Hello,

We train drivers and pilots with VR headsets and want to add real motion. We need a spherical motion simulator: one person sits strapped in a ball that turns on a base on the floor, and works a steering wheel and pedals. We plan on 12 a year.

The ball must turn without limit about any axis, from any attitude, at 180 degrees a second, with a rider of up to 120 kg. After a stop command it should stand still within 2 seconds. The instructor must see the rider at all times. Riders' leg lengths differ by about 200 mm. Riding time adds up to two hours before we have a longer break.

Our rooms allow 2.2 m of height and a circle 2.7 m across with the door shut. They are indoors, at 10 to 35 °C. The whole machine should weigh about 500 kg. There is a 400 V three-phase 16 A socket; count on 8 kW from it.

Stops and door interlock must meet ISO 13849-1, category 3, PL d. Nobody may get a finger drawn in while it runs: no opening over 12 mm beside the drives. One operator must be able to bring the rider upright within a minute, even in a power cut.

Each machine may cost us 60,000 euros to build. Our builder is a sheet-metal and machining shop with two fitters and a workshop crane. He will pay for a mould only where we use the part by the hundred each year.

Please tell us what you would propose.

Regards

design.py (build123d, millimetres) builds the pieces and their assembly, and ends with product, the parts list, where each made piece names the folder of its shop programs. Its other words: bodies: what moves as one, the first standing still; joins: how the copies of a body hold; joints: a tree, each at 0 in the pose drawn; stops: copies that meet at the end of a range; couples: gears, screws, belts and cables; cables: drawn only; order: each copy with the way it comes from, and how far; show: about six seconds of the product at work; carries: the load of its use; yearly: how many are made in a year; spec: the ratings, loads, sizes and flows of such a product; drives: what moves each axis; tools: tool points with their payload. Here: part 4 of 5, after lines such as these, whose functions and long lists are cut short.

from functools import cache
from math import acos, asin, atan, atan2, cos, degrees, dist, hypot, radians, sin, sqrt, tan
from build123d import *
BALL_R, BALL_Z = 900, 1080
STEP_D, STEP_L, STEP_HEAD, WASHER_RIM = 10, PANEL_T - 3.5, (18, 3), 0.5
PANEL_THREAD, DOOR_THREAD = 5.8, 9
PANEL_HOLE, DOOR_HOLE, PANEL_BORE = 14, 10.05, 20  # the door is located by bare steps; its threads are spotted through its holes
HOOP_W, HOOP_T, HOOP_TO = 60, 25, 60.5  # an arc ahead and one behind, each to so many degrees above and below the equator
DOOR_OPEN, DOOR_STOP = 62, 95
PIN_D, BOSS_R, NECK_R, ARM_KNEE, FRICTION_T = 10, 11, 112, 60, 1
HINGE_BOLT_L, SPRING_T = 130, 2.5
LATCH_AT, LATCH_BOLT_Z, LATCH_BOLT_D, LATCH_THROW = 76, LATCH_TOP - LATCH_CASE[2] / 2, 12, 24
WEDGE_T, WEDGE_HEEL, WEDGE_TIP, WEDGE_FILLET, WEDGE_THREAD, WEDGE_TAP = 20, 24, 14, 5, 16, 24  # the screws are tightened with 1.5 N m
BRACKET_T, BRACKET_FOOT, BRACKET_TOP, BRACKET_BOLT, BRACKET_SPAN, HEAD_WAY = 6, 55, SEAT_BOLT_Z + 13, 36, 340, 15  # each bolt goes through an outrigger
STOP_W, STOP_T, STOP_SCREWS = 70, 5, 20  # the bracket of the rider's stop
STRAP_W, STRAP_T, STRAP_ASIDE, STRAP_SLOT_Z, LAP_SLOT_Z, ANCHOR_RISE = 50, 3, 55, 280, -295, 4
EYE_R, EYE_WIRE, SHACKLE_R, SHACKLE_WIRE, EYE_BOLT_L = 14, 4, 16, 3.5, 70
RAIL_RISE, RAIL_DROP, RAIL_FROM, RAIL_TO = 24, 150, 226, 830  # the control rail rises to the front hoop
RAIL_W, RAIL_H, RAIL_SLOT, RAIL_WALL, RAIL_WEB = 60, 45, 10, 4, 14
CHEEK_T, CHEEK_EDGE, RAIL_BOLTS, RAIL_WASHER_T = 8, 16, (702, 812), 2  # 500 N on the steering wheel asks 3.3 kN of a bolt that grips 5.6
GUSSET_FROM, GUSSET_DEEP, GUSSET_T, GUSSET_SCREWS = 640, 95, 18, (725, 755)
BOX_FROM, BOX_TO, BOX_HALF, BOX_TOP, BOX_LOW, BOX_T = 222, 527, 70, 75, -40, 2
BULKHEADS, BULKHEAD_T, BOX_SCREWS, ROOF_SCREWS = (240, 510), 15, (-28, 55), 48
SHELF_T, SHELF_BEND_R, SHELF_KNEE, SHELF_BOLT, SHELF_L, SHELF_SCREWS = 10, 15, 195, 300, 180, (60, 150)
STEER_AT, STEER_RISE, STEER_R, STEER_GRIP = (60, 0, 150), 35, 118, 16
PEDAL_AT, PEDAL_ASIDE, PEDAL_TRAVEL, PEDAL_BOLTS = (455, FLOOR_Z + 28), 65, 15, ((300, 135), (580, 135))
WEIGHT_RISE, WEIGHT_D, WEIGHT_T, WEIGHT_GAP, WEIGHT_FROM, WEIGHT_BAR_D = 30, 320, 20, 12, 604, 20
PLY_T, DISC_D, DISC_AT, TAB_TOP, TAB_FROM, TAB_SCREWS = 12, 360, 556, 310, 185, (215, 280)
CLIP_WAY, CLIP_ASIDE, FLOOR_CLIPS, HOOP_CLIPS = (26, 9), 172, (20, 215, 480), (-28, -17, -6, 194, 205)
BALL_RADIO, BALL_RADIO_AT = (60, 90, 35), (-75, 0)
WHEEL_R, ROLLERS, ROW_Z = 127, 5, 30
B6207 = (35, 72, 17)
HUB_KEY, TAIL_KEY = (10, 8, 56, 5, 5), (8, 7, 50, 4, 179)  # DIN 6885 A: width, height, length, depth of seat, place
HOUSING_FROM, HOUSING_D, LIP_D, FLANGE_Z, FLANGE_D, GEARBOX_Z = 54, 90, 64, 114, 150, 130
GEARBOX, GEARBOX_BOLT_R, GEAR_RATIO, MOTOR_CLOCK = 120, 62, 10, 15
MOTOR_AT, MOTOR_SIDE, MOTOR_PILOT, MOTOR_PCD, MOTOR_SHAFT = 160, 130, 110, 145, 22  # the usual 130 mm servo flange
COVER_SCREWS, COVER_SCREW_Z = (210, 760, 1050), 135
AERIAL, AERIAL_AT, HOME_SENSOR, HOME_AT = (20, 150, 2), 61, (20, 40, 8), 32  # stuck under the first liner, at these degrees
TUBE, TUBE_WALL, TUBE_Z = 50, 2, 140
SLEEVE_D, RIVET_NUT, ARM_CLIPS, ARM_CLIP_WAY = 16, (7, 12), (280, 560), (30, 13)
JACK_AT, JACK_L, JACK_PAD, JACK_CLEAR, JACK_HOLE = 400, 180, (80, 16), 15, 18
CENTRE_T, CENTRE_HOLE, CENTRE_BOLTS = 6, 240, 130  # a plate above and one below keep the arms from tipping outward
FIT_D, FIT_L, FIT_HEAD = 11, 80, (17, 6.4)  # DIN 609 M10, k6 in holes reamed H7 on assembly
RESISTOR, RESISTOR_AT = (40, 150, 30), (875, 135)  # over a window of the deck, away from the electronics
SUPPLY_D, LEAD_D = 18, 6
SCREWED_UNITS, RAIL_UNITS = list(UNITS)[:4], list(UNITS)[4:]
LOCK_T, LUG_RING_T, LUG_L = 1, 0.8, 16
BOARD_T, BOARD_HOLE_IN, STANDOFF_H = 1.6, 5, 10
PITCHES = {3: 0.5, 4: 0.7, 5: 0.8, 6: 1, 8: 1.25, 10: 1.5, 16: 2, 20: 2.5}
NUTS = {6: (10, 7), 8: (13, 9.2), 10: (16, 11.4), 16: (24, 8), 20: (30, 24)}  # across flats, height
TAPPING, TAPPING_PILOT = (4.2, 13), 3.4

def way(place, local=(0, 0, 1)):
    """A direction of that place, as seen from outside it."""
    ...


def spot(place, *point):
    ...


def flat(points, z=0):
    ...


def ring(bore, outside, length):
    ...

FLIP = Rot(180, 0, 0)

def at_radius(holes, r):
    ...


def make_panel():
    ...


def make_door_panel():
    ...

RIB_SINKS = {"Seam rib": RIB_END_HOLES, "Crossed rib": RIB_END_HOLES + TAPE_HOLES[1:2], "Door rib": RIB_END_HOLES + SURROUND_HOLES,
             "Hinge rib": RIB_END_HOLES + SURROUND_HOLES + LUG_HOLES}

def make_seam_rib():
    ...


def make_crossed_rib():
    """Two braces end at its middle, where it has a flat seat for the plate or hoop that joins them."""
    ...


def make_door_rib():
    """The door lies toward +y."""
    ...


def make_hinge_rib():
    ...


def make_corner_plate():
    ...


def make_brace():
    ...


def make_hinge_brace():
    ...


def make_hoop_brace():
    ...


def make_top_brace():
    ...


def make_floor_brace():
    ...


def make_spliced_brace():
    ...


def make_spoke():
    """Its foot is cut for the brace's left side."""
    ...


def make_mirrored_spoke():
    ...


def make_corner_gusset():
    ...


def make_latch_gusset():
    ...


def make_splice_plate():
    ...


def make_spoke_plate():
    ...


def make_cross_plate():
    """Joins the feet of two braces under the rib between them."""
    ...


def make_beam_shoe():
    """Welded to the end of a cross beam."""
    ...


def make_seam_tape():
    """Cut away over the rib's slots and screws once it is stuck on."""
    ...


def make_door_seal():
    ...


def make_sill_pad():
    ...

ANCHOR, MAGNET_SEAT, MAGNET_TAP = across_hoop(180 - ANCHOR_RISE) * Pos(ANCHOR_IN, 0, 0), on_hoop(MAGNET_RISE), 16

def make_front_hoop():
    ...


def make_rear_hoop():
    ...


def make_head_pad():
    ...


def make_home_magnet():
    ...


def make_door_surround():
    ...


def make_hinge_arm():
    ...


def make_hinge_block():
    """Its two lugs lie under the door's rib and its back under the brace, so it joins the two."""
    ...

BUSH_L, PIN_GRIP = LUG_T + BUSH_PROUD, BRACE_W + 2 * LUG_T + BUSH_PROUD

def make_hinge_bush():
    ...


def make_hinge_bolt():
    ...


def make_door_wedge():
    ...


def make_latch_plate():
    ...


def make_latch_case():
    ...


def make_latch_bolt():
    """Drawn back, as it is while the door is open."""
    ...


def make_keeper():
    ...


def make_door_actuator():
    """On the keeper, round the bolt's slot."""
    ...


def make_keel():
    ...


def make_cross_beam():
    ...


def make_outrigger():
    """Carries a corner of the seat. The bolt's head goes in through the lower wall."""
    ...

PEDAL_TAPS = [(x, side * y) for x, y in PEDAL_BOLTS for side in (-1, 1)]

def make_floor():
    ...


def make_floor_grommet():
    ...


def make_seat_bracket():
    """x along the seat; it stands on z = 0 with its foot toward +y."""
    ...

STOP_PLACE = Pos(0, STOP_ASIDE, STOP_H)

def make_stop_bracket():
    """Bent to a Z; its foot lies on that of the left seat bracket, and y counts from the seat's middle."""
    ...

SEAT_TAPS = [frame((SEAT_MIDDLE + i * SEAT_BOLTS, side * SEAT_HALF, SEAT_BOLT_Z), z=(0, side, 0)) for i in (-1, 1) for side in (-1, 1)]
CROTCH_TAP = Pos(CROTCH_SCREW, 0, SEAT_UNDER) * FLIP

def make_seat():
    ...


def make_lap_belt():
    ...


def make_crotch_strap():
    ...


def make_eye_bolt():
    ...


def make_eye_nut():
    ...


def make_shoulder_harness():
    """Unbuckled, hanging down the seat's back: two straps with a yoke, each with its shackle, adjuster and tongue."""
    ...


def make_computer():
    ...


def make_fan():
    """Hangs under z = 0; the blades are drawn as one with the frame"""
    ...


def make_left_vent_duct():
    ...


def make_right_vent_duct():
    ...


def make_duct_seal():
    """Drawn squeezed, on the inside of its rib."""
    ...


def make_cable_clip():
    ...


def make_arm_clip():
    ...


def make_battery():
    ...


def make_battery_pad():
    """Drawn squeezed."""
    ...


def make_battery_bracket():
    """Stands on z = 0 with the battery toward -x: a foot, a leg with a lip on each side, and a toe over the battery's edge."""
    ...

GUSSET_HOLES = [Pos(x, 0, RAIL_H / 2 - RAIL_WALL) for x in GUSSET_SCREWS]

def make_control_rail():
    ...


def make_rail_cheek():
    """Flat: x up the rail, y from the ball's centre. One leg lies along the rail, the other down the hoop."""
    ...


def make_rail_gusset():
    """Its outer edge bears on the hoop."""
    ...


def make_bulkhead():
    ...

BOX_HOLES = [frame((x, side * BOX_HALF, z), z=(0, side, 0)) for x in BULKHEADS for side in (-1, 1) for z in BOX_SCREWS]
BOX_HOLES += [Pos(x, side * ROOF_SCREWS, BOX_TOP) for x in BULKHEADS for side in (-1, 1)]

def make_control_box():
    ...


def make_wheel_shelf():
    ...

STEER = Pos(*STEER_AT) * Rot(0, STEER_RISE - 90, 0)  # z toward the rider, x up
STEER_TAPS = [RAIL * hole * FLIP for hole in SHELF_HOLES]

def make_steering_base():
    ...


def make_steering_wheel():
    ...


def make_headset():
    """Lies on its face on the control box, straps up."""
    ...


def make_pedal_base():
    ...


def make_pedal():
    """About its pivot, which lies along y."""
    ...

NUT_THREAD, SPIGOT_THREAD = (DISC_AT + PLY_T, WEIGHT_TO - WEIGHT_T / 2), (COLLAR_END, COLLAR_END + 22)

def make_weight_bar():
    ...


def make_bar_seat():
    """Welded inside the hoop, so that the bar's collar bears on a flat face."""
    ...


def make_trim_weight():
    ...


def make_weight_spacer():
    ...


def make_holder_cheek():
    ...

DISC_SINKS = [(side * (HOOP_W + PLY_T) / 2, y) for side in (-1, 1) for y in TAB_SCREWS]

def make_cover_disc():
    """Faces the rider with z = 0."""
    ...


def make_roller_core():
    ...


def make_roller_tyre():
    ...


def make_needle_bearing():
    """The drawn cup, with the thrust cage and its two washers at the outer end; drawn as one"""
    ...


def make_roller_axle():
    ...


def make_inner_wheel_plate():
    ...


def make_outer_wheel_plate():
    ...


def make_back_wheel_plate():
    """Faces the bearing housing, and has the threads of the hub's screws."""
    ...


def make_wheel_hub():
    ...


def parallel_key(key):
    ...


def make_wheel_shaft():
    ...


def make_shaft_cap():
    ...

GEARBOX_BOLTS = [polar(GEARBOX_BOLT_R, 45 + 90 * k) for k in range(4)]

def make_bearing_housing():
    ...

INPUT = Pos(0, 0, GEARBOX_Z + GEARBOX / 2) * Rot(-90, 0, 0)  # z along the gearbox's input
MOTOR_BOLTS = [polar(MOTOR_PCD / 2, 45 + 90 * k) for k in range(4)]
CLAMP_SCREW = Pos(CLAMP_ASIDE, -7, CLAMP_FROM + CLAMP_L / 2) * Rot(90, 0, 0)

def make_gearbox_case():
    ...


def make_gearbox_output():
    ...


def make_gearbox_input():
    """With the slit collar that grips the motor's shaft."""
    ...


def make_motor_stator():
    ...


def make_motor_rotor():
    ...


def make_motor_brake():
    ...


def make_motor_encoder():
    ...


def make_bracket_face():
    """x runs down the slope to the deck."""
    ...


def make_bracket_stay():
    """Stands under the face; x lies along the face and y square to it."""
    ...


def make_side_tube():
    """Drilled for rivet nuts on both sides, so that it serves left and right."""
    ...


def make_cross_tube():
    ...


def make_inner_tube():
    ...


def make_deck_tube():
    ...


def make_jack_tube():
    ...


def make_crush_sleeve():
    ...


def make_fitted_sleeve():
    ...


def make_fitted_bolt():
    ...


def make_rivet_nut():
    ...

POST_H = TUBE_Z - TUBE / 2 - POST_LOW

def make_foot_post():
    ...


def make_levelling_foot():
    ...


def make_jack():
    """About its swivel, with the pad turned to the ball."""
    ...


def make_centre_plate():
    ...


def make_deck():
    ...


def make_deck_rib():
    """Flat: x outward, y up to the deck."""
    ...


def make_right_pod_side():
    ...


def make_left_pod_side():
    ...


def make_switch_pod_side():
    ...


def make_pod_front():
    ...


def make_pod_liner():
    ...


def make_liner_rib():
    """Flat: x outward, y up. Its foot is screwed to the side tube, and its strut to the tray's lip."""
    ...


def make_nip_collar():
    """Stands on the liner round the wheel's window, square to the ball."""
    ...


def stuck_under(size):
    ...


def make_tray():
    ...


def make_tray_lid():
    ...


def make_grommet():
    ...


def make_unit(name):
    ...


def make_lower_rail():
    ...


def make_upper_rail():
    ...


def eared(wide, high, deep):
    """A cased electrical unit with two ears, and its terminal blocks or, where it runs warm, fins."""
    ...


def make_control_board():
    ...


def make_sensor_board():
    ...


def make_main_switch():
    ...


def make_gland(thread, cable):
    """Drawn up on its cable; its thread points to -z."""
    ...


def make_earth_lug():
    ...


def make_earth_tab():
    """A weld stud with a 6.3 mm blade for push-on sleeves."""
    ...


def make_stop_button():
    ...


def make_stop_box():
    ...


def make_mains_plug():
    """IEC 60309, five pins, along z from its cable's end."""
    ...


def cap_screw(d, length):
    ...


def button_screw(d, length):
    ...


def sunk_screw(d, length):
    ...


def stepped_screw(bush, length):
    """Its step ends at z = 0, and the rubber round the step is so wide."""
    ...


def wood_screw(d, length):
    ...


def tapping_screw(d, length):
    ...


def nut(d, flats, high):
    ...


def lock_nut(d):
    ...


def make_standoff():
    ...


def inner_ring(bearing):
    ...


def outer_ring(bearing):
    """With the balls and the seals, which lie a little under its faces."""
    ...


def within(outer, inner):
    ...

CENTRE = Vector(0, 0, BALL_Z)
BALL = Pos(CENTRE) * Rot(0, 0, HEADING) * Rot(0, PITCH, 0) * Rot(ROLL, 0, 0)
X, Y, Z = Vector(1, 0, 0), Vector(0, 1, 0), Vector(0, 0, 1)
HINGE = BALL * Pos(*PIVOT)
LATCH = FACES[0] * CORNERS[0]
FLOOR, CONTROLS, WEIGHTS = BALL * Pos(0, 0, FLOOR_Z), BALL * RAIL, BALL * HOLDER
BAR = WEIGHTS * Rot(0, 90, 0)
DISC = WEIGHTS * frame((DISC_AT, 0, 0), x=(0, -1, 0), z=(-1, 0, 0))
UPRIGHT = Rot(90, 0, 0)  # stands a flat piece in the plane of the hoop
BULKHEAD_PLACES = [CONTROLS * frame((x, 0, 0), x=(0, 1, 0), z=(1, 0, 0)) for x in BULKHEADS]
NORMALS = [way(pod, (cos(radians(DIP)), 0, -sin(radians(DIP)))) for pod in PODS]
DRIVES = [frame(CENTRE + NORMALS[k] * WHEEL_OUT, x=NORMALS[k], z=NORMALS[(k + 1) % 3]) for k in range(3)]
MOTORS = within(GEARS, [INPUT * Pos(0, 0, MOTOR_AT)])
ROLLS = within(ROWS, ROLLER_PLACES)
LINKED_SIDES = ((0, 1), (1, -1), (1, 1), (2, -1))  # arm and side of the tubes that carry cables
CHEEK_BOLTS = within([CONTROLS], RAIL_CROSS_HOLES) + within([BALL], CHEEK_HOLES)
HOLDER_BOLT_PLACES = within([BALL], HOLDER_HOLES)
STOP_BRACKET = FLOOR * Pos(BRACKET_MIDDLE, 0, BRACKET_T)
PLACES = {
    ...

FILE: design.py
    "Crotch screw": at_radius([BALL * CROTCH_TAP], STRAP_T),
    "Seat screw": within([BALL], at_radius(SEAT_TAPS[:2], BRACKET_T + STRAP_T) + at_radius(SEAT_TAPS[2:], BRACKET_T)),
    "Shoulder harness": [BALL],
    "Anchor screw": [BALL * ANCHOR],
    "Anchor nut": [BALL * ANCHOR * Pos(0, 0, -HOOP_W) * FLIP],
    "Pedal base": [BALL],
    "Pedal": [BALL * Pos(PEDAL_AT[0], side * PEDAL_ASIDE, PEDAL_AT[1]) for side in (-1, 1)],
    "Pedal screw": within([FLOOR], flat(PEDAL_TAPS, 6)),
    "Control rail": [CONTROLS],
    "Rail cheek": [BALL * Rot(0, -RAIL_RISE, 0) * Pos(0, y, 0) * UPRIGHT for y in (-HOOP_W / 2, HOOP_W / 2 + CHEEK_T)],
    "Cheek bolt": at_radius(CHEEK_BOLTS, CHEEK_T),
    "Holder bolt": at_radius(HOLDER_BOLT_PLACES, PLY_T),
    "Cockpit nut": [bolt * Pos(0, 0, -HOOP_W - t) * FLIP for bolts, t in ((CHEEK_BOLTS, CHEEK_T), (HOLDER_BOLT_PLACES, PLY_T)) for bolt in bolts]
        + [CONTROLS * Pos(SHELF_BOLT, 0, RAIL_H / 2 + RAIL_WASHER_T)],
    "Rail washer": [CONTROLS * Pos(SHELF_BOLT, 0, RAIL_H / 2), CONTROLS * Pos(BULKHEADS[1], 0, -RAIL_H / 2) * FLIP],
    "Rail gusset": [CONTROLS * Pos(0, GUSSET_T / 2, -RAIL_H / 2) * UPRIGHT],
    "Gusset screw": within([CONTROLS], GUSSET_HOLES),
    "Bulkhead": BULKHEAD_PLACES,
    "Wheel shelf": [CONTROLS],
    "Shelf bolt": [CONTROLS * Pos(x, 0, -RAIL_H / 2 - SHELF_T) * FLIP for x in (BULKHEADS[0], SHELF_BOLT)],
    "Bulkhead bolt": [CONTROLS * Pos(BULKHEADS[1], 0, -RAIL_H / 2 - RAIL_WASHER_T) * FLIP],
    "Control box": [CONTROLS],
    "Box screw": within([CONTROLS], BOX_HOLES),
    "Rider stop": [STOP_BRACKET * STOP_PLACE],
    "Rider stop nut": [STOP_BRACKET * STOP_PLACE * Pos(0, 0, -STOP_T) * FLIP],
    "Steering base": [BALL],
    "Steering wheel": [BALL * STEER],
    "Steering screw": within([BALL], at_radius(STEER_TAPS, SHELF_T)),
    "Headset": [CONTROLS * Pos(365, 0, BOX_TOP)],
    "Weight bar": [BAR],
    "Trim weight": [BAR * Pos(0, 0, WEIGHT_FROM + k * (WEIGHT_T + WEIGHT_GAP)) for k in range(3)],
    "Weight spacer": [BAR * Pos(0, 0, WEIGHT_FROM + WEIGHT_T + k * (WEIGHT_T + WEIGHT_GAP)) for k in range(2)],
    "Weight washer": [BAR * Pos(0, 0, WEIGHT_FROM) * FLIP],
    "Weight nut": [BAR * Pos(0, 0, WEIGHT_FROM - 3) * FLIP],
    "Holder cheek": [WEIGHTS * Pos(0, y, 0) * UPRIGHT for y in (-HOOP_W / 2, HOOP_W / 2 + PLY_T)],
    "Cover disc": [DISC],
    "Disc screw": within([DISC], flat(DISC_SINKS)),
}


def placed(name, piece):
    return [place * piece for place in PLACES[name]]


if __name__ == "__main__":
    assembly = Compound(children=[
        *placed("Side tube", make_side_tube()),  # Side tube
        *placed("Inner tube", make_inner_tube()),  # Inner tube

        *placed("Deck tube", make_deck_tube()),  # Deck tube
        *placed("Cross tube", make_cross_tube()),  # Cross tube
        *placed("Jack tube", make_jack_tube()),  # Jack tube
        *placed("Fitted sleeve", make_fitted_sleeve()),  # Fitted sleeve
        *placed("Crush sleeve", make_crush_sleeve()),  # Crush sleeve
        *placed("Frame earth tab", make_earth_tab()),  # Frame earth tab
        *placed("Rivet nut", make_rivet_nut()),  # Rivet nut
        *placed("Liner nut", make_rivet_nut()),  # Liner nut
        *placed("Foot post", make_foot_post()),  # Foot post
        *placed("Levelling foot", make_levelling_foot()),  # Levelling foot
        *placed("Foot nut", nut(16, *NUTS[16])),  # Foot nut
        *placed("Jack", make_jack()),  # Jack
        *placed("Jack nut", nut(16, *NUTS[16])),  # Jack nut
        *placed("Centre plate", make_centre_plate()),  # Centre plate
        *placed("Deck", make_deck()),  # Deck
        *placed("Deck rib", make_deck_rib()),  # Deck rib
        *placed("Fitted bolt", make_fitted_bolt()),  # Fitted bolt
        *placed("Fitted washer", ring(FIT_D + 0.5, 21, 2)),  # Fitted washer
        *placed("Frame bolt", cap_screw(10, 80)),  # Frame bolt
        *placed("Frame nut", lock_nut(10)),  # Frame nut
        *placed("Bracket face", make_bracket_face()),  # Bracket face
        *placed("Bracket stay", make_bracket_stay()),  # Bracket stay
        *placed("Bearing housing", make_bearing_housing()),  # Bearing housing
        *placed("Wheel shaft", make_wheel_shaft()),  # Wheel shaft
        *placed("Shaft bearing inner", inner_ring(B6207)),  # Shaft bearing inner
        *placed("Shaft bearing outer", outer_ring(B6207)),  # Shaft bearing outer
        *placed("Hub key", parallel_key(HUB_KEY)),  # Hub key
        *placed("Gearbox key", parallel_key(TAIL_KEY)),  # Gearbox key
        *placed("Gearbox case", make_gearbox_case()),  # Gearbox case
        *placed("Gearbox output", make_gearbox_output()),  # Gearbox output
        *placed("Gearbox input", make_gearbox_input()),  # Gearbox input
        *placed("Clamp screw", cap_screw(6, 20)),  # Clamp screw
        *placed("Gearbox screw", cap_screw(10, 50)),  # Gearbox screw
        *placed("Motor stator", make_motor_stator()),  # Motor stator
        *placed("Motor rotor", make_motor_rotor()),  # Motor rotor
        *placed("Motor brake", make_motor_brake()),  # Motor brake
        *placed("Motor encoder", make_motor_encoder()),  # Motor encoder
        *placed("Motor screw", cap_screw(8, 25)),  # Motor screw
        *placed("Wheel hub", make_wheel_hub()),  # Wheel hub
        *placed("Inner wheel plate", make_inner_wheel_plate()),  # Inner wheel plate
        *placed("Outer wheel plate", make_outer_wheel_plate()),  # Outer wheel plate
        *placed("Back wheel plate", make_back_wheel_plate()),  # Back wheel plate
        *placed("Roller core", make_roller_core()),  # Roller core
        *placed("Roller tyre", make_roller_tyre()),  # Roller tyre
        *placed("Roller axle", make_roller_axle()),  # Roller axle
        *placed("Needle bearing", make_needle_bearing()),  # Needle bearing
        *placed("Lug screw", cap_screw(6, 20)),  # Lug screw
        *placed("Hub screw", cap_screw(6, 80)),  # Hub screw
        *placed("Shaft cap", make_shaft_cap()),  # Shaft cap
        *placed("Shaft lock washer", ring(10.5, 18, LOCK_T)),  # Shaft lock washer
        *placed("Shaft cap screw", cap_screw(10, 25)),  # Shaft cap screw
        *placed("Tray", make_tray()),  # Tray
        *placed("Grommet", make_grommet()),  # Grommet
        *placed("Tray screw", cap_screw(6, 12)),  # Tray screw
        *placed("Servo amplifier", make_unit("Servo amplifier")),  # Servo amplifier
        *placed("Braking resistor", eared(*RESISTOR)),  # Braking resistor
        *placed("Resistor screw", cap_screw(4, 8)),  # Resistor screw
        *placed("Terminal block", make_unit("Terminal block")),  # Terminal block
        *placed("Mains filter", make_unit("Mains filter")),  # Mains filter
        *placed("Contactor", make_unit("Contactor")),  # Contactor
        *placed("Circuit breaker", make_unit("Circuit breaker")),  # Circuit breaker
        *placed("Power supply", make_unit("Power supply")),  # Power supply
        *placed("Safety relay", make_unit("Safety relay")),  # Safety relay
        *placed("Safety radio", make_unit("Safety radio")),  # Safety radio
        *placed("Fuse terminal", make_unit("Fuse terminal")),  # Fuse terminal
        *placed("Backup supply", make_unit("Backup supply")),  # Backup supply
        *placed("Rescue contactor", make_unit("Rescue contactor")),  # Rescue contactor
        *placed("Lower rail", make_lower_rail()),  # Lower rail
        *placed("Upper rail", make_upper_rail()),  # Upper rail
        *placed("Unit screw", cap_screw(4, 8)),  # Unit screw
        *placed("Earth washer", ring(4.3, 8, LOCK_T)),  # Earth washer
        *placed("Earth lug", make_earth_lug()),  # Earth lug
        *placed("Earth screw", cap_screw(4, 8)),  # Earth screw
        *placed("Control board", make_control_board()),  # Control board
        *placed("Standoff", make_standoff()),  # Standoff
        *placed("Board screw", cap_screw(3, 6)),  # Board screw
        *placed("Supply gland", make_gland(25, SUPPLY_D)),  # Supply gland
        *placed("Supply gland nut", nut(25, 32, 6)),  # Supply gland nut
        *placed("Lead gland", make_gland(12, LEAD_D)),  # Lead gland
        *placed("Lead gland nut", nut(12, 17, 5)),  # Lead gland nut
        *placed("Arm clip", make_arm_clip()),  # Arm clip
        *placed("Tray lid", make_tray_lid()),  # Tray lid
        *placed("Lid screw", button_screw(4, 6)),  # Lid screw
        *placed("Pod liner", make_pod_liner()),  # Pod liner
        *placed("Liner rib", make_liner_rib()),  # Liner rib
        *placed("Nip collar", make_nip_collar()),  # Nip collar
        *placed("Collar screw", tapping_screw(*TAPPING)),  # Collar screw
        *placed("Aerial", stuck_under(AERIAL)),  # Aerial
        *placed("Home sensor", stuck_under(HOME_SENSOR)),  # Home sensor
        *placed("Liner screw", tapping_screw(*TAPPING)),  # Liner screw
        *placed("Liner foot screw", button_screw(5, 16)),  # Liner foot screw
        *placed("Pod front", make_pod_front()),  # Pod front
        *placed("Right pod side", make_right_pod_side()),  # Right pod side
        *placed("Left pod side", make_left_pod_side()),  # Left pod side
        *placed("Switch pod side", make_switch_pod_side()),  # Switch pod side
        *placed("Cover earth tab", make_earth_tab()),  # Cover earth tab
        *placed("Cover screw", button_screw(5, 16)),  # Cover screw
        *placed("Main switch", make_main_switch()),  # Main switch
        *placed("Stop box", make_stop_box()),  # Stop box
        *placed("Stop button", make_stop_button()),  # Stop button
        *placed("Mains plug", make_mains_plug()),  # Mains plug
        *placed("Front hoop", make_front_hoop()),  # Front hoop
        *placed("Rear hoop", make_rear_hoop()),  # Rear hoop
        *placed("Seam rib", make_seam_rib()),  # Seam rib
        *placed("Crossed rib", make_crossed_rib()),  # Crossed rib
        *placed("Door rib", make_door_rib()),  # Door rib
        *placed("Hinge rib", make_hinge_rib()),  # Hinge rib
        *placed("Corner plate", make_corner_plate()),  # Corner plate
        *placed("Brace", make_brace()),  # Brace
        *placed("Hinge brace", make_hinge_brace()),  # Hinge brace
        *placed("Hoop brace", make_hoop_brace()),  # Hoop brace
        *placed("Top brace", make_top_brace()),  # Top brace
        *placed("Spliced brace", make_spliced_brace()),  # Spliced brace
        *placed("Floor brace", make_floor_brace()),  # Floor brace
        *placed("Spoke", make_spoke()),  # Spoke
        *placed("Mirrored spoke", make_mirrored_spoke()),  # Mirrored spoke
        *placed("Corner gusset", make_corner_gusset()),  # Corner gusset
        *placed("Latch gusset", make_latch_gusset()),  # Latch gusset
        *placed("Splice plate", make_splice_plate()),  # Splice plate
        *placed("Spoke plate", make_spoke_plate()),  # Spoke plate
        *placed("Cross plate", make_cross_plate()),  # Cross plate
        *placed("Beam shoe", make_beam_shoe()),  # Beam shoe
        *placed("Hinge block", make_hinge_block()),  # Hinge block
        *placed("Door surround", make_door_surround()),  # Door surround
        *placed("Frame screw", sunk_screw(6, 16)),  # Frame screw
        *placed("Splice screw", sunk_screw(5, 16)),  # Splice screw
        *placed("Latch plate", make_latch_plate()),  # Latch plate
        *placed("Keel", make_keel()),  # Keel
        *placed("Cross beam", make_cross_beam()),  # Cross beam
        *placed("Outrigger", make_outrigger()),  # Outrigger
        *placed("Bar seat", make_bar_seat()),  # Bar seat
        *placed("Seam tape", make_seam_tape()),  # Seam tape
        *placed("Door seal", make_door_seal()),  # Door seal
        *placed("Tape screw", sunk_screw(4, 8)),  # Tape screw
        *placed("Sill pad", make_sill_pad()),  # Sill pad
        *placed("Head pad", make_head_pad()),  # Head pad
        *placed("Home magnet", make_home_magnet()),  # Home magnet
        *placed("Magnet screw", sunk_screw(5, 20)),  # Magnet screw
        *placed("Duct seal", make_duct_seal()),  # Duct seal
        *placed("Left vent duct", make_left_vent_duct()),  # Left vent duct
        *placed("Right vent duct", make_right_vent_duct()),  # Right vent duct
        *placed("Fan", make_fan()),  # Fan
        *placed("Fan screw", sunk_screw(4, 40)),  # Fan screw
        *placed("Panel", make_panel()),  # Panel
        *placed("Panel screw", stepped_screw(PANEL_HOLE, PANEL_THREAD)),  # Panel screw
        *placed("Door panel", make_door_panel()),  # Door panel
        *placed("Door screw", stepped_screw(STEP_D, DOOR_THREAD)),  # Door screw
        *placed("Hinge arm", make_hinge_arm()),  # Hinge arm
        *placed("Hinge bolt", make_hinge_bolt()),  # Hinge bolt
        *placed("Hinge bush", make_hinge_bush()),  # Hinge bush
        *placed("Thrust washer", ring(10.2, 18, FRICTION_T)),  # Thrust washer
        *placed("Friction washer", ring(10.2, 2 * BOSS_R, FRICTION_T)),  # Friction washer
        *placed("Hinge spring", ring(10.5, 23, SPRING_T)),  # Hinge spring
        *placed("Hinge nut", lock_nut(10)),  # Hinge nut
        *placed("Door wedge", make_door_wedge()),  # Door wedge
        *placed("Wedge screw", stepped_screw(STEP_D, WEDGE_THREAD)),  # Wedge screw
        *placed("Keeper", make_keeper()),  # Keeper
        *placed("Door actuator", make_door_actuator()),  # Door actuator
        *placed("Actuator screw", sunk_screw(4, 12)),  # Actuator screw
        *placed("Latch case", make_latch_case()),  # Latch case
        *placed("Latch bolt", make_latch_bolt()),  # Latch bolt
        *placed("Latch screw", cap_screw(5, 55)),  # Latch screw
        *placed("Floor", make_floor()),  # Floor
        *placed("Floor screw", sunk_screw(6, 16)),  # Floor screw
        *placed("Floor grommet", make_floor_grommet()),  # Floor grommet
        *placed("Battery pad", make_battery_pad()),  # Battery pad
        *placed("Battery", make_battery()),  # Battery
        *placed("Battery bracket", make_battery_bracket()),  # Battery bracket
        *placed("Battery screw", cap_screw(6, 8)),  # Battery screw
        *placed("Computer", make_computer()),  # Computer
        *placed("Case screw", cap_screw(6, 10)),  # Case screw
        *placed("Sensor board", make_sensor_board()),  # Sensor board
        *placed("Ball radio", eared(*BALL_RADIO)),  # Ball radio
        *placed("Radio screw", cap_screw(4, 8)),  # Radio screw
        *placed("Cable clip", make_cable_clip()),  # Cable clip
        *placed("Seat bracket", make_seat_bracket()),  # Seat bracket
        *placed("Bracket bolt", cap_screw(8, 30)),  # Bracket bolt
        *placed("Bracket nut", lock_nut(8)),  # Bracket nut
        *placed("Stop bracket", make_stop_bracket()),  # Stop bracket
        *placed("Stop screw", cap_screw(6, 30)),  # Stop screw
        *placed("Stop nut", lock_nut(6)),  # Stop nut
        *placed("Stop clip", make_cable_clip()),  # Stop clip
        *placed("Seat", make_seat()),  # Seat
        *placed("Lap belt", make_lap_belt()),  # Lap belt
        *placed("Crotch strap", make_crotch_strap()),  # Crotch strap
        *placed("Crotch screw", cap_screw(8, 20)),  # Crotch screw
        *placed("Seat screw", cap_screw(8, 25)),  # Seat screw
        *placed("Shoulder harness", make_shoulder_harness()),  # Shoulder harness
        *placed("Anchor screw", make_eye_bolt()),  # Anchor screw
        *placed("Anchor nut", make_eye_nut()),  # Anchor nut
        *placed("Pedal base", make_pedal_base()),  # Pedal base
        *placed("Pedal", make_pedal()),  # Pedal
        *placed("Pedal screw", cap_screw(6, 12)),  # Pedal screw
        *placed("Control rail", make_control_rail()),  # Control rail
        *placed("Rail cheek", make_rail_cheek()),  # Rail cheek
        *placed("Cheek bolt", cap_screw(8, 90)),  # Cheek bolt
        *placed("Holder bolt", cap_screw(8, 100)),  # Holder bolt
        *placed("Cockpit nut", lock_nut(8)),  # Cockpit nut
        *placed("Rail washer", ring(8.4, 24, RAIL_WASHER_T)),  # Rail washer
        *placed("Rail gusset", make_rail_gusset()),  # Rail gusset
        *placed("Gusset screw", wood_screw(4, 70)),  # Gusset screw
        *placed("Bulkhead", make_bulkhead()),  # Bulkhead
        *placed("Wheel shelf", make_wheel_shelf()),  # Wheel shelf
        *placed("Shelf bolt", cap_screw(8, 70)),  # Shelf bolt
        *placed("Bulkhead bolt", cap_screw(8, 60)),  # Bulkhead bolt
        *placed("Control box", make_control_box()),  # Control box
        *placed("Box screw", button_screw(5, 10)),  # Box screw
        *placed("Rider stop", make_stop_button()),  # Rider stop
        *placed("Rider stop nut", ring(22, 29, 6)),  # Rider stop nut
        *placed("Steering base", make_steering_base()),  # Steering base
        *placed("Steering wheel", make_steering_wheel()),  # Steering wheel
        *placed("Steering screw", cap_screw(8, 25)),  # Steering screw
        *placed("Headset", make_headset()),  # Headset
        *placed("Weight bar", make_weight_bar()),  # Weight bar
        *placed("Trim weight", make_trim_weight()),  # Trim weight
        *placed("Weight spacer", make_weight_spacer()),  # Weight spacer
        *placed("Weight washer", ring(21, 37, 3)),  # Weight washer
        *placed("Weight nut", lock_nut(20)),  # Weight nut
        *placed("Holder cheek", make_holder_cheek()),  # Holder cheek
        *placed("Cover disc", make_cover_disc()),  # Cover disc
        *placed("Disc screw", wood_screw(4, 35)),  # Disc screw
    ])


# ================================================================ The product
def copies(*names):
    return [f"{name}-{k + 1}" for name in names for k in range(len(PLACES[name]))]


def share(k, parts, *names):
    """The copies of these pieces that belong to the k-th of so many like groups."""
    return [copy for name in names for n in [len(PLACES[name]) // parts] for copy in copies(name)[k * n:(k + 1) * n]]


def place_of(copy):
    name, _, number = copy.rpartition("-")
    return PLACES[name][int(number) - 1]


def nearest(names, direction):
    """The copy of a piece of the ball, or of some like pieces, that faces most nearly that way."""
    return max(copies(names) if isinstance(names, str) else copies(*names), key=lambda copy: way(place_of(copy)).dot(direction))


def put(names, local=(0, 0, 1), travel=40):
    """One step a copy, each along a direction of its own place."""
    return [{"put": [copy], "from": way(place_of(copy), local), "travel": travel} for copy in names]


def together(names, direction, travel):
    return [{"put": list(names), "from": direction, "travel": travel}]


def group(name, steps, direction, travel):
    return [{"group": name, "steps": steps}, {"put": ["@" + name], "from": direction, "travel": travel}]


def first(*names):
    return [{"put": list(names)}]


def pairs(these, those, how):
    return [[a, b, how] for a, b in zip(these, those)]


def made(folder, material, finish, **more):
    return {"folder": folder, "material": material, "finish": finish, **more}


def unit(name, grams, finish, **more):
    return {"bought": name, "grams": grams, "finish": finish, **more}


def thread(d, start, end, male, pitch=None):
    return {"male": male, "d": d, "pitch": pitch or PITCHES[d], "from": tuple(start), "to": tuple(end)}


def tapped(d, depth, places):
    return [thread(d, place.position, spot(place, 0, 0, -depth), False) for place in places]


MOTOR_NAME = "AC servo motor 400 V 2.7 kW, 12 N m at 2200 rpm, 130 mm flange, with spring-applied 24 V brake, latching hand release and absolute encoder"
GEARBOX_NAME = "right-angle planetary gearbox 10:1, low backlash, lip-sealed, keyed 30 mm hollow output"
SHAFT_BEARING = "ball bearing 6207-2RS, 35 x 72 x 17"
LATCH_NAME = ("guard lock 24 V, category 3 PL d, 1 kN: a slide bolt with detent that throws only with its coded actuator in place and is then locked by a spring, "
              "with unlocking solenoid, two safe outputs, escape release inside and key release outside")
STEERING_NAME = "force-feedback steering wheel 24 V 50 W"
PEDALS_NAME = "sprung pedal set with position sensors"
STOP_NAME = "emergency stop station 24 V, two break contacts, with a second button for reset and hold-to-run, a key switch for rescue and a thumb stick"
PANEL_SCREW = unit("stepped screw M8 x 5.8 with nylon patch, step 10 x 12.5, low head 18 and captive flanged urethane bush 14, 90 Shore A", 16, "blackened steel",
                   material="steel", threads=[thread(8, (0, 0, 0), (0, 0, -PANEL_THREAD), True)])
DOOR_SCREW = unit("stepped screw M8 x 9 with nylon patch, step 10 x 12.5, low head 18 and captive rubber washer", 16, "blackened steel", material="steel",
                  threads=[thread(8, (0, 0, 0), (0, 0, -DOOR_THREAD), True)])
WEDGE_SCREW = unit("stepped screw M8 x 16 with nylon patch, step 10 x 12.5, low head 18 and captive rubber washer", 18, "blackened steel", material="steel",
                   threads=[thread(8, (0, 0, 0), (0, 0, -WEDGE_THREAD), True)])
RIVET_NUT_UNIT = unit("thin-head rivet nut M5 for a 7 mm hole", 1.8, "zinc steel", material="steel", threads=tapped(5, RIVET_NUT[1], [FLIP]))
CLIP_UNIT = unit("self-adhesive cable clip for three cables", 1, "black plastic")

# Screws without a lock nut, lock washer or patch are fitted with threadlocker, and so is the weight bar. Cut edges are deburred.
PIECES = {
    "Side tube": made("side_tube", "mild steel S235", "dark grey paint"),
    "Inner tube": made("inner_tube", "mild steel S235", "dark grey paint"),
    "Deck tube": made("deck_tube", "mild steel S235", "dark grey paint"),
    "Cross tube": made("cross_tube", "mild steel S235", "dark grey paint"),
    "Jack tube": made("jack_tube", "mild steel S235", "dark grey paint"),
    "Fitted sleeve": made("fitted_sleeve", "mild steel S235", "dark grey paint"),
    "Crush sleeve": made("crush_sleeve", "mild steel S235", "dark grey paint"),
    "Frame earth tab": unit("weld-on earth tab 6.3 mm, steel", 1.5, "steel", material="steel"),
    "Rivet nut": RIVET_NUT_UNIT,
    "Liner nut": RIVET_NUT_UNIT,
    "Foot post": made("foot_post", "mild steel S235", "grey paint", threads=tapped(16, POST_H, [FLIP])),
    "Levelling foot": unit("levelling foot M16 with 80 mm pad", 260, "black plastic", material="steel", threads=[thread(16, (0, 0, 100), (0, 0, 38), True)]),
    "Foot nut": {"bought": "ISO4035 M16"},
    "Jack": unit("swivel-pad jack screw M16 x 180, with an 80 mm rubber-faced pad and a hexagon end", 395, "black rubber", material="steel",
        threads=[thread(16, (0, 0, -15), (0, 0, 12 - JACK_L), True)]),
    "Jack nut": {"bought": "ISO4035 M16"},
    "Centre plate": made("centre_plate", "aluminium 6061-T6", "dark grey paint"),
    "Deck": made("deck", "aluminium 6061-T6", "dark grey paint"),
    "Deck rib": made("deck_rib", "aluminium 6061-T6", "dark grey paint"),
    "Fitted bolt": unit("fitted bolt DIN 609 M10 x 80, 8.8, shank 11 k6", 68, "steel", material="steel", threads=[thread(10, (0, 0, -TUBE - 2 * CENTRE_T - 1), (0, 0, -FIT_L), True)]),
    "Fitted washer": unit("washer for a fitted bolt M10, 11.5 x 21 x 2", 4, "steel", material="steel"),
    "Frame bolt": {"bought": "ISO4762 M10x80"},
    "Frame nut": {"bought": "ISO7040 M10"},
    "Bracket face": made("bracket_face", "aluminium 6061-T6", "dark grey paint"),
    "Bracket stay": made("bracket_stay", "aluminium 6061-T6", "dark grey paint"),
    "Bearing housing": made("bearing_housing", "aluminium 6061-T6", "aluminium"),
    "Wheel shaft": made("wheel_shaft", "alloy steel 42CrMo4", "steel"),
    "Shaft bearing inner": unit(SHAFT_BEARING, 90, "steel", material="steel"),
    "Shaft bearing outer": unit(SHAFT_BEARING, 200, "steel", material="steel"),
    "Hub key": unit("parallel key DIN 6885 A 10 x 8 x 56", 34, "steel", material="steel"),
    "Gearbox key": unit("parallel key DIN 6885 A 8 x 7 x 50", 21, "steel", material="steel"),
    "Gearbox case": unit(GEARBOX_NAME, 6800, "aluminium", material="aluminium",
        threads=tapped(10, 22, [place * FLIP for place in flat(GEARBOX_BOLTS, GEARBOX_Z)]) + tapped(8, 20, within([INPUT], flat(MOTOR_BOLTS, MOTOR_AT)))),
    "Gearbox output": unit(GEARBOX_NAME, 1600, "steel", material="steel"),
    "Gearbox input": unit(GEARBOX_NAME, 900, "steel", material="steel", threads=tapped(6, 20, [CLAMP_SCREW * Pos(0, 0, -8)])),
    "Clamp screw": {"bought": "ISO4762 M6x20"},
    "Gearbox screw": {"bought": "ISO4762 M10x50"},
    "Motor stator": unit(MOTOR_NAME, 6500, "black paint", material="aluminium"),
    "Motor rotor": unit(MOTOR_NAME, 3000, "steel", material="steel"),
    "Motor brake": unit(MOTOR_NAME, 1600, "black paint", material="steel"),
    "Motor encoder": unit(MOTOR_NAME, 300, "#b02020 plastic"),
    "Motor screw": {"bought": "ISO4762 M8x25"},
    "Wheel hub": made("wheel_hub", "aluminium 7075-T6", "aluminium"),
    "Inner wheel plate": made("inner_wheel_plate", "aluminium 6061-T6", "aluminium"),
    "Outer wheel plate": made("outer_wheel_plate", "aluminium 6061-T6", "aluminium"),
    "Back wheel plate": made("back_wheel_plate", "aluminium 6061-T6", "aluminium"),
    "Roller core": made("roller_core", "aluminium 6061-T6", "aluminium"),
    "Roller tyre": made("roller_tyre", "rubber", "black rubber"),
    "Roller axle": unit("hardened and ground pin 12 h6 x 112 with lead-in tapers", 96, "steel", material="steel"),
    "Needle bearing": unit("needle bearing HK 1216-2RS, 12 x 18 x 16, with thrust bearing AXK 1226 between two AS washers, 26 x 4", 23, "steel", material="steel"),
    "Lug screw": {"bought": "ISO4762 M6x20"},
    "Hub screw": {"bought": "ISO4762 M6x80"},
    "Shaft cap": made("shaft_cap", "mild steel S235", "zinc steel"),
    "Shaft lock washer": unit("serrated lock washer DIN 6798 A M10", 1.3, "steel", material="steel"),
    "Shaft cap screw": {"bought": "ISO4762 M10x25"},
    "Tray": made("tray", "aluminium 5052-H32", "aluminium"),
    "Grommet": unit("oval cable grommet 124 x 32 for 3 mm sheet", 6, "black rubber", material="rubber EPDM"),
    "Tray screw": {"bought": "ISO4762 M6x12"},
    "Servo amplifier": unit("servo amplifier 400 V three-phase 3 kW, 18 A peak, 100 x 240 x 200 on side brackets, with two-channel safe torque off, safely limited speed, "
                            "48 V rescue running from its DC link, dynamic brake, 24 V brake output and fan", 3000, "light grey plastic"),
    "Braking resistor": unit("braking resistor 68 ohm 200 W with thermal switch", 380, "aluminium"),
    "Resistor screw": {"bought": "ISO4762 M4x8"},
    "Terminal block": unit("DIN-rail terminal block 400 V 32 A, five ways with earth", 90, "grey plastic"),
    "Mains filter": unit("mains filter three-phase 400 V 16 A", 800, "steel"),
    "Contactor": unit("DIN-rail contactor three-pole 400 V 18 A with mirror contact, coil 24 V", 380, "light grey plastic"),
    "Circuit breaker": unit("DIN-rail circuit breaker three-pole 400 V C16", 360, "white plastic"),
    "Power supply": unit("DIN-rail power supply 400 V three-phase to 24 V 10 A, fused, with remote on/off", 900, "aluminium"),
    "Safety relay": unit("DIN-rail configurable safety relay 24 V, category 3 PL d, with two-channel inputs, monitored reset, feedback loop and delayed outputs", 300, "yellow plastic"),
    "Safety radio": unit("two-way safety radio 2.4 GHz 24 V, category 3 PL d, with two pairs of safe outputs, a safe input and an aerial socket", 120, "yellow plastic"),
    "Fuse terminal": unit("DIN-rail fuse terminal 24 V 16 A, two ways, fused at 8 A and 2 A", 40, "grey plastic"),
    "Backup supply": unit("backup supply with a LiFePO4 battery 48 V 2.5 Ah, protection, thermistor, 20 A fuse, 400 V charger and a 24 V 8 A output behind a diode", 2500, "black paint"),
    "Rescue contactor": unit("DIN-rail DC contactor two-pole 800 V 20 A with blocking diode and mirror contact, coil 24 V", 420, "light grey plastic"),
    "Lower rail": unit("DIN rail EN 60715, 35 x 7.5 x 170", 60, "zinc steel", material="steel"),
    "Upper rail": unit("DIN rail EN 60715, 35 x 7.5 x 114", 40, "zinc steel", material="steel"),
    "Unit screw": {"bought": "ISO4762 M4x8"},
    "Earth washer": unit("serrated lock washer DIN 6798 A M4", 0.2, "steel", material="steel"),
    "Earth lug": unit("crimp ring lug M4 for 2.5 mm2 earth wire", 1.2, "copper", material="copper"),
    "Earth screw": {"bought": "ISO4762 M4x8"},
    "Control board": made("control_board", "FR4", "green"),
    "Standoff": unit("brass standoff M3 x 10, male and female", 2, "brass", material="brass",
        threads=[thread(3, (0, 0, 0), (0, 0, -5), True), *tapped(3, 7, [Pos(0, 0, STANDOFF_H)])]),
    "Board screw": {"bought": "ISO4762 M3x6"},
    "Supply gland": unit("cable gland M25 x 1.5", 30, "black plastic", threads=[thread(25, (0, 0, 0), (0, 0, -11), True, 1.5)]),
    "Supply gland nut": unit("gland lock nut M25 x 1.5", 4, "black plastic", threads=[thread(25, (0, 0, 0), (0, 0, 6), False, 1.5)]),
    "Lead gland": unit("cable gland M12 x 1.5", 6, "black plastic", threads=[thread(12, (0, 0, 0), (0, 0, -11), True, 1.5)]),
    "Lead gland nut": unit("gland lock nut M12 x 1.5", 1, "black plastic", threads=[thread(12, (0, 0, 0), (0, 0, 5), False, 1.5)]),
    "Arm clip": unit("self-adhesive cable clip for two 12 mm cables", 1.3, "black plastic"),
    "Tray lid": made("tray_lid", "aluminium 5052-H32", "aluminium"),
    "Lid screw": {"bought": "ISO7380 M4x6"},
    "Pod liner": made("pod_liner", "ABS V0", "black plastic"),
    "Liner rib": made("liner_rib", "ABS V0", "black plastic"),
    "Nip collar": made("nip_collar", "PA12", "black plastic"),
    "Collar screw": {"bought": "TAPPING 4.2x13"},
    "Aerial": unit("self-adhesive twin aerial 2.4 GHz with two plug-in coaxial leads", 12, "black plastic"),
    "Home sensor": unit("self-adhesive magnetic field sensor 24 V, switching at 1 mT, with plug", 15, "black plastic"),
    "Liner screw": {"bought": "TAPPING 4.2x13"},
    "Liner foot screw": {"bought": "ISO7380 M5x16"},
    "Pod front": made("pod_front", "aluminium 5052-H32", "aluminium"),
    "Right pod side": made("right_pod_side", "aluminium 5052-H32", "aluminium"),
    "Left pod side": made("left_pod_side", "aluminium 5052-H32", "aluminium"),
    "Switch pod side": made("switch_pod_side", "aluminium 5052-H32", "aluminium"),
    "Cover earth tab": unit("weld-on earth tab 6.3 mm, aluminium", 0.5, "aluminium", material="aluminium"),
    "Cover screw": {"bought": "ISO7380 M5x16"},
    "Main switch": unit("snap-in on/off switch 24 V 10 A, with a keyed plug", 140, "grey plastic"),
    "Stop box": unit(STOP_NAME, 180, "yellow plastic"),
    "Stop button": unit(STOP_NAME, 60, "red plastic"),
    "Mains plug": unit("plug IEC 60309 400 V 16 A, five pins", 170, "red plastic"),
    "Front hoop": made("front_hoop", "aluminium 6061-T6", "dark grey paint"),
    "Rear hoop": made("rear_hoop", "aluminium 6061-T6", "dark grey paint"),
    "Seam rib": made("seam_rib", "aluminium 6061-T6", "aluminium", inside="dark grey paint"),
    "Crossed rib": made("crossed_rib", "aluminium 6061-T6", "aluminium", inside="dark grey paint"),
    "Door rib": made("door_rib", "aluminium 6061-T6", "aluminium", inside="dark grey paint"),
    "Hinge rib": made("hinge_rib", "aluminium 6061-T6", "aluminium", inside="dark grey paint"),
    "Corner plate": made("corner_plate", "aluminium 6061-T6", "aluminium"),
    "Brace": made("brace", "aluminium 6061-T6", "aluminium", inside="dark grey paint"),
    "Hinge brace": made("hinge_brace", "aluminium 6061-T6", "aluminium", inside="dark grey paint"),
    "Hoop brace": made("hoop_brace", "aluminium 6061-T6", "aluminium", inside="dark grey paint"),
    "Top brace": made("top_brace", "aluminium 6061-T6", "aluminium", inside="dark grey paint"),
    "Spliced brace": made("spliced_brace", "aluminium 6061-T6", "aluminium", inside="dark grey paint"),
    "Floor brace": made("floor_brace", "aluminium 6061-T6", "aluminium", inside="dark grey paint"),
    "Spoke": made("spoke", "aluminium 6061-T6", "aluminium", inside="dark grey paint"),
    "Mirrored spoke": made("mirrored_spoke", "aluminium 6061-T6", "aluminium", inside="dark grey paint"),
    "Corner gusset": made("corner_gusset", "aluminium 6061-T6", "dark grey paint"),
    "Latch gusset": made("latch_gusset", "aluminium 6061-T6", "dark grey paint"),
    "Splice plate": made("splice_plate", "aluminium 6061-T6", "dark grey paint"),
    "Spoke plate": made("spoke_plate", "aluminium 6061-T6", "dark grey paint"),
    "Cross plate": made("cross_plate", "aluminium 6061-T6", "dark grey paint"),
    "Beam shoe": made("beam_shoe", "aluminium 6061-T6", "dark grey paint"),
    "Hinge block": made("hinge_block", "aluminium 6061-T6", "aluminium"),
    "Door surround": made("door_surround", "aluminium 6061-T6", "aluminium"),
    "Frame screw": {"bought": "ISO10642 M6x16", "finish": "zinc steel"},
    "Splice screw": {"bought": "ISO10642 M5x16"},
    "Latch plate": made("latch_plate", "aluminium 6061-T6", "black paint"),
    "Keel": made("keel", "aluminium 6061-T6", "aluminium"),
    "Cross beam": made("cross_beam", "aluminium 6061-T6", "aluminium"),
    "Outrigger": made("outrigger", "aluminium 6061-T6", "aluminium"),
    "Bar seat": made("bar_seat", "aluminium 6061-T6", "aluminium", threads=tapped(16, HOOP_T, [FLIP])),
    "Seam tape": unit("self-adhesive EPDM tape 14 x 1", 9, "black rubber", material="rubber EPDM"),
    "Door seal": unit("self-adhesive EPDM tape 20 x 1", 15, "black rubber", material="rubber EPDM"),
    "Tape screw": {"bought": "ISO10642 M4x8", "finish": "stainless steel"},
    "Sill pad": unit("self-adhesive anti-slip tape 110 x 22", 2, "black rubber", material="rubber EPDM"),
    "Head pad": unit("self-adhesive closed-cell foam pad 420 x 60 x 12", 30, "black rubber", material="foam"),
    "Home magnet": unit("neodymium magnet 30 x 10 with a countersunk hole", 50, "nickel", material="steel"),
    "Magnet screw": {"bought": "ISO10642 M5x20", "finish": "stainless steel"},
    "Duct seal": unit("self-adhesive EPDM foam gasket 284 x 28 x 3", 2, "black rubber", material="foam"),
    "Left vent duct": made("left_vent_duct", "PA12", "black plastic"),
    "Right vent duct": made("right_vent_duct", "PA12", "black plastic"),
    "Fan": unit("fan 80 x 25, 24 V 9 W, 180 Pa, with speed signal", 110, "black plastic"),
    "Fan screw": unit("countersunk thread-forming screw for plastics 4 x 40", 3.5, "zinc steel", material="steel", threads=[thread(4, (0, 0, -3), (0, 0, -40), True, -1.8)]),
    "Panel": made("panel", "PC", "clear"),
    "Panel screw": PANEL_SCREW,
    "Door panel": made("door_panel", "PC", "clear"),
    "Door screw": DOOR_SCREW,
    "Hinge arm": made("hinge_arm", "aluminium 6061-T6", "aluminium"),
    "Hinge bolt": unit("socket cap screw M10 x 130 with plain shank", 86, "stainless steel", material="stainless steel 304",
        threads=[thread(10, (0, 0, -PIN_GRIP - 1), (0, 0, -HINGE_BOLT_L), True)]),
    "Hinge bush": made("hinge_bush", "stainless steel 304", "stainless steel"),
    "Thrust washer": unit("PTFE-faced steel thrust washer 10 x 18 x 1", 1.2, "steel", material="steel"),
    "Friction washer": unit("fibre friction washer 10 x 22 x 1", 0.4, "brown plastic"),
    "Hinge spring": unit("conical spring washer DIN 6796 M10", 6.5, "steel", material="steel"),
    "Hinge nut": {"bought": "ISO7040 M10"},
    "Door wedge": made("door_wedge", "acetal (POM)", "light grey plastic"),
    "Wedge screw": WEDGE_SCREW,
    "Keeper": made("keeper", "aluminium 6061-T6", "aluminium"),
    "Door actuator": unit("coded transponder actuator for the guard lock, 54 x 30 x 4", 10, "black plastic"),
    "Actuator screw": {"bought": "ISO10642 M4x12"},
    "Latch case": unit(LATCH_NAME, 480, "stainless steel", material="stainless steel"),
    "Latch bolt": unit(LATCH_NAME, 60, "stainless steel", material="stainless steel"),
    "Latch screw": {"bought": "ISO4762 M5x55"},
    "Floor": made("floor", "aluminium 6061-T6", "dark grey paint"),
    "Floor screw": {"bought": "ISO10642 M6x16"},

    "Floor grommet": unit("cable grommet for a 40 mm hole in 6 mm sheet", 3, "black rubber", material="rubber EPDM"),
    "Battery pad": unit("self-adhesive EPDM pad 157 x 60 x 3.5", 36, "black rubber", material="rubber EPDM"),
    "Battery": unit("LiFePO4 battery 12.8 V 40 Ah with protection, thermistor, 60 A fuse and capped poles", 5000, "light grey plastic"),
    "Battery bracket": made("battery_bracket", "aluminium 5052-H32", "aluminium"),
    "Battery screw": {"bought": "ISO4762 M6x8"},
    "Computer": unit("computer 24 V 350 W with fans that blow downward, power switch, charge socket, fused 24 V outlets and radio", 5500, "black paint"),
    "Case screw": {"bought": "ISO4762 M6x10"},
    "Sensor board": made("sensor_board", "FR4", "green"),
    "Ball radio": unit("two-way safety radio 2.4 GHz 24 V, category 3 PL d, with two two-channel inputs, a safe output, signal contacts and built-in aerial", 160, "yellow plastic"),
    "Radio screw": {"bought": "ISO4762 M4x8"},
    "Cable clip": CLIP_UNIT,
    "Seat bracket": made("seat_bracket", "aluminium 5052-H32", "black paint"),
    "Bracket bolt": {"bought": "ISO4762 M8x30"},
    "Bracket nut": {"bought": "ISO7040 M8"},
    "Stop bracket": made("stop_bracket", "aluminium 5052-H32", "yellow paint"),
    "Stop screw": {"bought": "ISO4762 M6x30"},
    "Stop nut": {"bought": "ISO7040 M6"},
    "Stop clip": CLIP_UNIT,
    "Seat": unit("bucket seat with side mounts and slots for a five-point harness", 11000, "black fabric", material="plastic", threads=tapped(8, 25, [*SEAT_TAPS, CROTCH_TAP])),
    "Lap belt": unit("lap belt of a five-point harness, with rotary buckle, adjusters and bolt-in ends", 600, "black fabric", material="fabric"),
    "Crotch strap": unit("crotch strap of a five-point harness, with tongue, adjuster and bolt-in end", 200, "black fabric", material="fabric"),
    "Crotch screw": {"bought": "ISO4762 M8x20"},
    "Seat screw": {"bought": "ISO4762 M8x25"},
    "Shoulder harness": unit("shoulder straps of a five-point harness, with shackles, adjusters and tongues", 800, "black fabric", material="fabric"),
    "Anchor screw": unit("forged harness eye bolt M10 x 70, 15 kN", 95, "zinc steel", material="steel", threads=[thread(10, (0, 0, -45), (0, 0, -EYE_BOLT_L), True)]),
    "Anchor nut": unit("forged harness eye nut M10, 15 kN", 50, "zinc steel", material="steel", threads=tapped(10, EYE_BOLT_L - HOOP_W + 1, [FLIP])),
    "Pedal base": unit(PEDALS_NAME, 1700, "black plastic"),
    "Pedal": unit(PEDALS_NAME, 150, "black plastic"),
    "Pedal screw": {"bought": "ISO4762 M6x12"},
    "Control rail": made("control_rail", "aluminium 6063-T6", "aluminium"),
    "Rail cheek": made("rail_cheek", "aluminium 6061-T6", "aluminium"),
    "Cheek bolt": {"bought": "ISO4762 M8x90"},
    "Holder bolt": {"bought": "ISO4762 M8x100"},
    "Cockpit nut": {"bought": "ISO7040 M8"},
    "Rail washer": unit("wide washer ISO 7093 M8", 6, "steel", material="steel"),
    "Rail gusset": made("rail_gusset", "plywood", "plywood"),
    "Gusset screw": {"bought": "WOOD 4x70"},
    "Bulkhead": made("bulkhead", "aluminium 6061-T6", "black paint"),
    "Wheel shelf": made("wheel_shelf", "structural steel S355", "black paint"),
    "Shelf bolt": {"bought": "ISO4762 M8x70"},
    "Bulkhead bolt": {"bought": "ISO4762 M8x60"},
    "Control box": made("control_box", "aluminium 5052-H32", "black paint"),
    "Box screw": {"bought": "ISO7380 M5x10", "finish": "stainless steel"},
    "Rider stop": unit("emergency stop button 22 mm, 24 V, two break contacts", 60, "red plastic", threads=[thread(22, (0, 0, 0), (0, 0, -15), True, 1)]),
    "Rider stop nut": unit("ring nut M22 x 1", 3, "black plastic", threads=[thread(22, (0, 0, 0), (0, 0, 6), False, 1)]),
    "Steering base": unit(STEERING_NAME, 2600, "black plastic", threads=tapped(8, 18, STEER_TAPS)),
    "Steering wheel": unit(STEERING_NAME, 900, "black rubber", material="plastic"),
    "Steering screw": {"bought": "ISO4762 M8x25"},
    "Headset": unit("VR headset 5 V with tracking sensor and a 5 m lead", 500, "black plastic"),
    "Weight bar": made("weight_bar", "steel C45", "zinc steel", threads=[thread(16, (0, 0, SPIGOT_THREAD[0] + 4), (0, 0, SPIGOT_THREAD[1]), True)]),
    "Trim weight": made("trim_weight", "mild steel S235", "grey paint"),
    "Weight spacer": made("weight_spacer", "aluminium 6061-T6", "black paint"),
    "Weight washer": {"bought": "ISO7089 M20"},
    "Weight nut": {"bought": "ISO7040 M20"},
    "Holder cheek": made("holder_cheek", "plywood", "plywood"),
    "Cover disc": made("cover_disc", "plywood", "plywood"),
    "Disc screw": {"bought": "WOOD 4x35"},
}

# ---- What moves as one
ROLLER_COUNT = len(ROLLS)
WHEEL_PIECES = ("Wheel hub", "Inner wheel plate", "Outer wheel plate", "Back wheel plate", "Roller axle", "Lug screw", "Hub screw", "Shaft cap", "Shaft lock washer",
                "Shaft cap screw", "Wheel shaft", "Shaft bearing inner", "Hub key", "Gearbox key", "Gearbox output")
MOVING = {
    "door": copies("Door panel", "Door screw", "Hinge arm", "Door wedge", "Wedge screw", "Keeper", "Door actuator", "Actuator screw"),
    "latch bolt": ["Latch bolt-1"], "steering wheel": ["Steering wheel-1"],
    "throttle": ["Pedal-1"], "brake pedal": ["Pedal-2"],
    **{f"wheel {k + 1}": share(k, 3, *WHEEL_PIECES) for k in range(3)},
    **{f"rotor {k + 1}": share(k, 3, "Motor rotor", "Gearbox input", "Clamp screw") for k in range(3)},
    **{f"roller {k + 1}": share(k, ROLLER_COUNT, "Roller core", "Roller tyre", "Needle bearing") for k in range(ROLLER_COUNT)},
}
ON_BALL = copies(*list(PLACES)[list(PLACES).index("Front hoop"):]) + copies("Standoff")[4:] + copies("Board screw")[4:]
BODIES = {"base": ["Centre plate-1"], "ball": [copy for copy in ON_BALL if not any(copy in body for body in MOVING.values())], **MOVING}

# ---- Joins
RIBS = tuple(RIB_SINKS)
HOOPS = copies("Front hoop", "Rear hoop")
JOINS = [
    # Only the carrier of the floor is TIG welded, in a jig. Its hoops and shoes are tapped afterwards, through the braces' holes
    *(["Keel-1", hoop, "weld"] for hoop in HOOPS),
    ["Bar seat-1", "Front hoop-1", "weld"],
    *([beam, "Keel-1", "weld"] for beam in copies("Outrigger", "Cross beam")),
    *pairs(copies("Beam shoe"), copies("Cross beam"), "weld"),
    *([copy, nearest(RIBS, way(place_of(copy))), "glue"] for copy in copies("Seam tape", "Door seal", "Sill pad", "Duct seal")),
    ["Head pad-1", "Rear hoop-1", "glue"],
    *([pad, "Floor-1", "glue"] for pad in copies("Battery pad")),
    *pairs(copies("Stop clip"), ["Stop bracket-1", "Floor-1"], "glue"),
    *(["Shoulder harness-1", eye, "linked"] for eye in ("Anchor screw-1", "Anchor nut-1")),
    *pairs(copies("Cable clip"), ["Floor-1"] * (2 * len(FLOOR_CLIPS)) + [HOOPS[rise > 90] for rise in HOOP_CLIPS], "glue"),
    ["Headset-1", "Control box-1", "rests"],
    # Arms, brackets and covers are MIG and TIG welded; the crush sleeves are dressed flush
    *([side, cross, "weld"] for k in range(3) for side in share(k, 3, "Side tube") for cross in share(k, 3, "Inner tube", "Deck tube", "Cross tube", "Jack tube")),
    *([post, tube, "weld"] for k in range(3) for post, tube in zip(share(k, 3, "Foot post"), share(k, 3, "Side tube", "Inner tube", "Jack tube"))),
    *pairs(copies("Fitted sleeve"), [f"Inner tube-{k // 2 + 1}" for k in range(6)], "weld"),
    *pairs(copies("Crush sleeve"), [tube for k in range(3) for tube in share(k, 3, "Deck tube", "Deck tube", "Side tube")], "weld"),
    *([nut, f"Side tube-{k // len(COVER_SCREWS) + 1}", "crimp"] for k, nut in enumerate(copies("Rivet nut"))),
    *pairs(copies("Liner nut"), copies("Side tube"), "crimp"),
    *pairs(copies("Frame earth tab", "Cover earth tab"), copies("Cross tube") + copies("Right pod side"), "weld"),
    *([stay, other, "weld"] for k in range(3) for stay in share(k, 3, "Bracket stay") for other in share(k, 3, "Bracket face", "Deck")),
    *pairs(copies("Bracket face", "Deck rib"), copies("Deck") * 2, "weld"),
    *pairs(copies("Pod front") * 2, copies("Right pod side", "Switch pod side", "Left pod side"), "weld"),
    *pairs(copies("Arm clip"), [f"Side tube-{2 * k + 1 + (side > 0)}" for k, side in LINKED_SIDES for _ in ARM_CLIPS], "glue"),
    *([rib, f"Pod liner-{k // 2 + 1}", "glue"] for k, rib in enumerate(copies("Liner rib"))),  # with solvent cement
    *([copy, "Pod liner-1", "glue"] for copy in ("Aerial-1", "Home sensor-1")),
    ["Main switch-1", "Switch pod side-1", "snap"],
    *pairs(copies(*RAIL_UNITS), ["Lower rail-1"] * 4 + ["Upper rail-1"] * 2 + ["Upper rail-2"], "snap"),
    *pairs(copies("Roller tyre"), copies("Roller core"), "overmould"),
    *([ring, f"{seat}-{k // 2 + 1}", "press"] for name, seat in (("Needle bearing", "Roller core"), ("Shaft bearing inner", "Wheel shaft"))
      for k, ring in enumerate(copies(name))),
    *pairs(copies("Gearbox input"), copies("Motor rotor"), "clamp"),
]

# ---- Joints. About the rider's line of sight, the ball's tilt is pitch, its lean is yaw and its turn is roll.
AHEAD = way(BALL, X)
BALL_AXES = {"ball.tilt": AHEAD.cross(Z).normalized(), "ball.lean": AHEAD.cross(AHEAD.cross(Z)).normalized(), "ball.turn": AHEAD}
SHUT, CLEAR_OF_POD = {"door": -DOOR_OPEN}, {"ball.lean": -15}  # the door shuts once its opening stands between two pods
CREEP = 10  # degrees a second: all that the drives allow with the door unlatched, and only while the operator holds his button
JOINTS = [
    # Only its weight keeps the ball on the wheels. All three turns are endless
    {"name": "ball", "type": "ball", "on": "base", "moves": "ball", "at": CENTRE, "axis": AHEAD, "range": [-180, 180], "after": SHUT, "lifts_off": True},
    *({"name": f"wheel {k + 1}", "type": "hinge", "on": "base", "moves": f"wheel {k + 1}", "at": place.position, "axis": way(place)} for k,
        place in enumerate(DRIVES)),
    *({"name": f"rotor {k + 1}", "type": "hinge", "on": "base", "moves": f"rotor {k + 1}", "at": place.position, "axis": way(place)} for k,
        place in enumerate(MOTORS)),
    *({"name": f"roller {k + 1}", "type": "hinge", "on": f"wheel {k // (2 * ROLLERS) + 1}", "moves": f"roller {k + 1}", "at": place.position,
        "axis": way(place)} for k, place in enumerate(ROLLS)),
    {"name": "door", "type": "hinge", "on": "ball", "moves": "door", "at": HINGE.position, "axis": way(HINGE), "range": [-DOOR_OPEN, DOOR_STOP - DOOR_OPEN],
     "after": CLEAR_OF_POD, "holds_by": ["Friction washer-1", "Hinge arm-1"]},
    {"name": "latch", "type": "slide", "on": "ball", "moves": "latch bolt", "at": spot(LATCH, -LATCH_AT, 0, LATCH_BOLT_Z), "axis": way(LATCH, -X),
        "range": [0, LATCH_THROW],
     "after": SHUT, "holds_by": ["Latch bolt-1", "Latch case-1"]},
    # Steering wheel and pedals don't stay set: a motor and springs inside the bought units bring them back
    {"name": "steering", "type": "hinge", "on": "ball", "moves": "steering wheel", "at": spot(BALL, *STEER_AT), "axis": way(BALL * STEER), "range": [-120, 120],
     "holds_by": ["Steering wheel-1", "Steering base-1"]},
    *({"name": name, "type": "hinge", "on": "ball", "moves": name, "at": place.position, "axis": way(place, Y), "range": [0, PEDAL_TRAVEL],
        "holds_by": [f"Pedal-{k + 1}", "Pedal base-1"]}
      for k, (name, place) in enumerate(zip(("throttle", "brake pedal"), PLACES["Pedal"]))),
]
# Most turns of the ball take all three wheels, mixed by the controller. Each is listed with one axis that it serves, and a second under "with"
WHEEL_AXES = [("ball.turn", "ball.lean"), ("ball.tilt", "ball.lean"), ("ball.lean", "ball.turn")]
COUPLES = [
    # An omni wheel follows only the part of the ball's turn that lies along its axle; its rollers take up the rest
    *({"follows": f"wheel {k + 1}", "drive": axis, "ratio": round(-BALL_R / WHEEL_R * BALL_AXES[axis].dot(way(DRIVES[k])), 2),
       "between": [f"Roller tyre-{2 * ROLLERS * k + 1}", nearest("Panel", NORMALS[k])], "friction": True} for k, (axis, _) in enumerate(WHEEL_AXES)),
    *({"follows": f"rotor {k + 1}", "drive": f"wheel {k + 1}", "ratio": GEAR_RATIO, "between": share(k, 3, "Gearbox input", "Gearbox output"), "unit": True}
        for k in range(3))]
# 12 N m x 10 x 0.92 x 900 / 127 gives 780 N m at the ball, and 2200 rpm 186 degrees a second. The amplifiers are limited to 900 N m, near where the rollers slip
DRIVE_LIST = [{"joint": axis, "with": other, "by": share(k, 3, "Motor stator", "Motor rotor"), "rated": 780, "peak": 900, "speed": 180, "brake": True} for k,
    (axis, other) in enumerate(WHEEL_AXES)]

SHOW = [{"move": CLEAR_OF_POD, "seconds": -CLEAR_OF_POD["ball.lean"] / CREEP}, {"move": SHUT, "seconds": 0.8}, {"move": {"latch": LATCH_THROW}, "seconds": 0.2},
        {"move": {"ball.lean": 180, "steering": 60}, "seconds": 1.2}, {"move": {"ball.lean": 0, "steering": 0, "throttle": PEDAL_TRAVEL}, "seconds": 1},
        {"move": {"ball.tilt": 90}, "seconds": 0.7}, {"move": {"ball.tilt": 0, "throttle": 0, "brake pedal": PEDAL_TRAVEL}, "seconds": 0.7},
            {"move": {"ball.turn": 360, "brake pedal": 0}, "seconds": 2}]
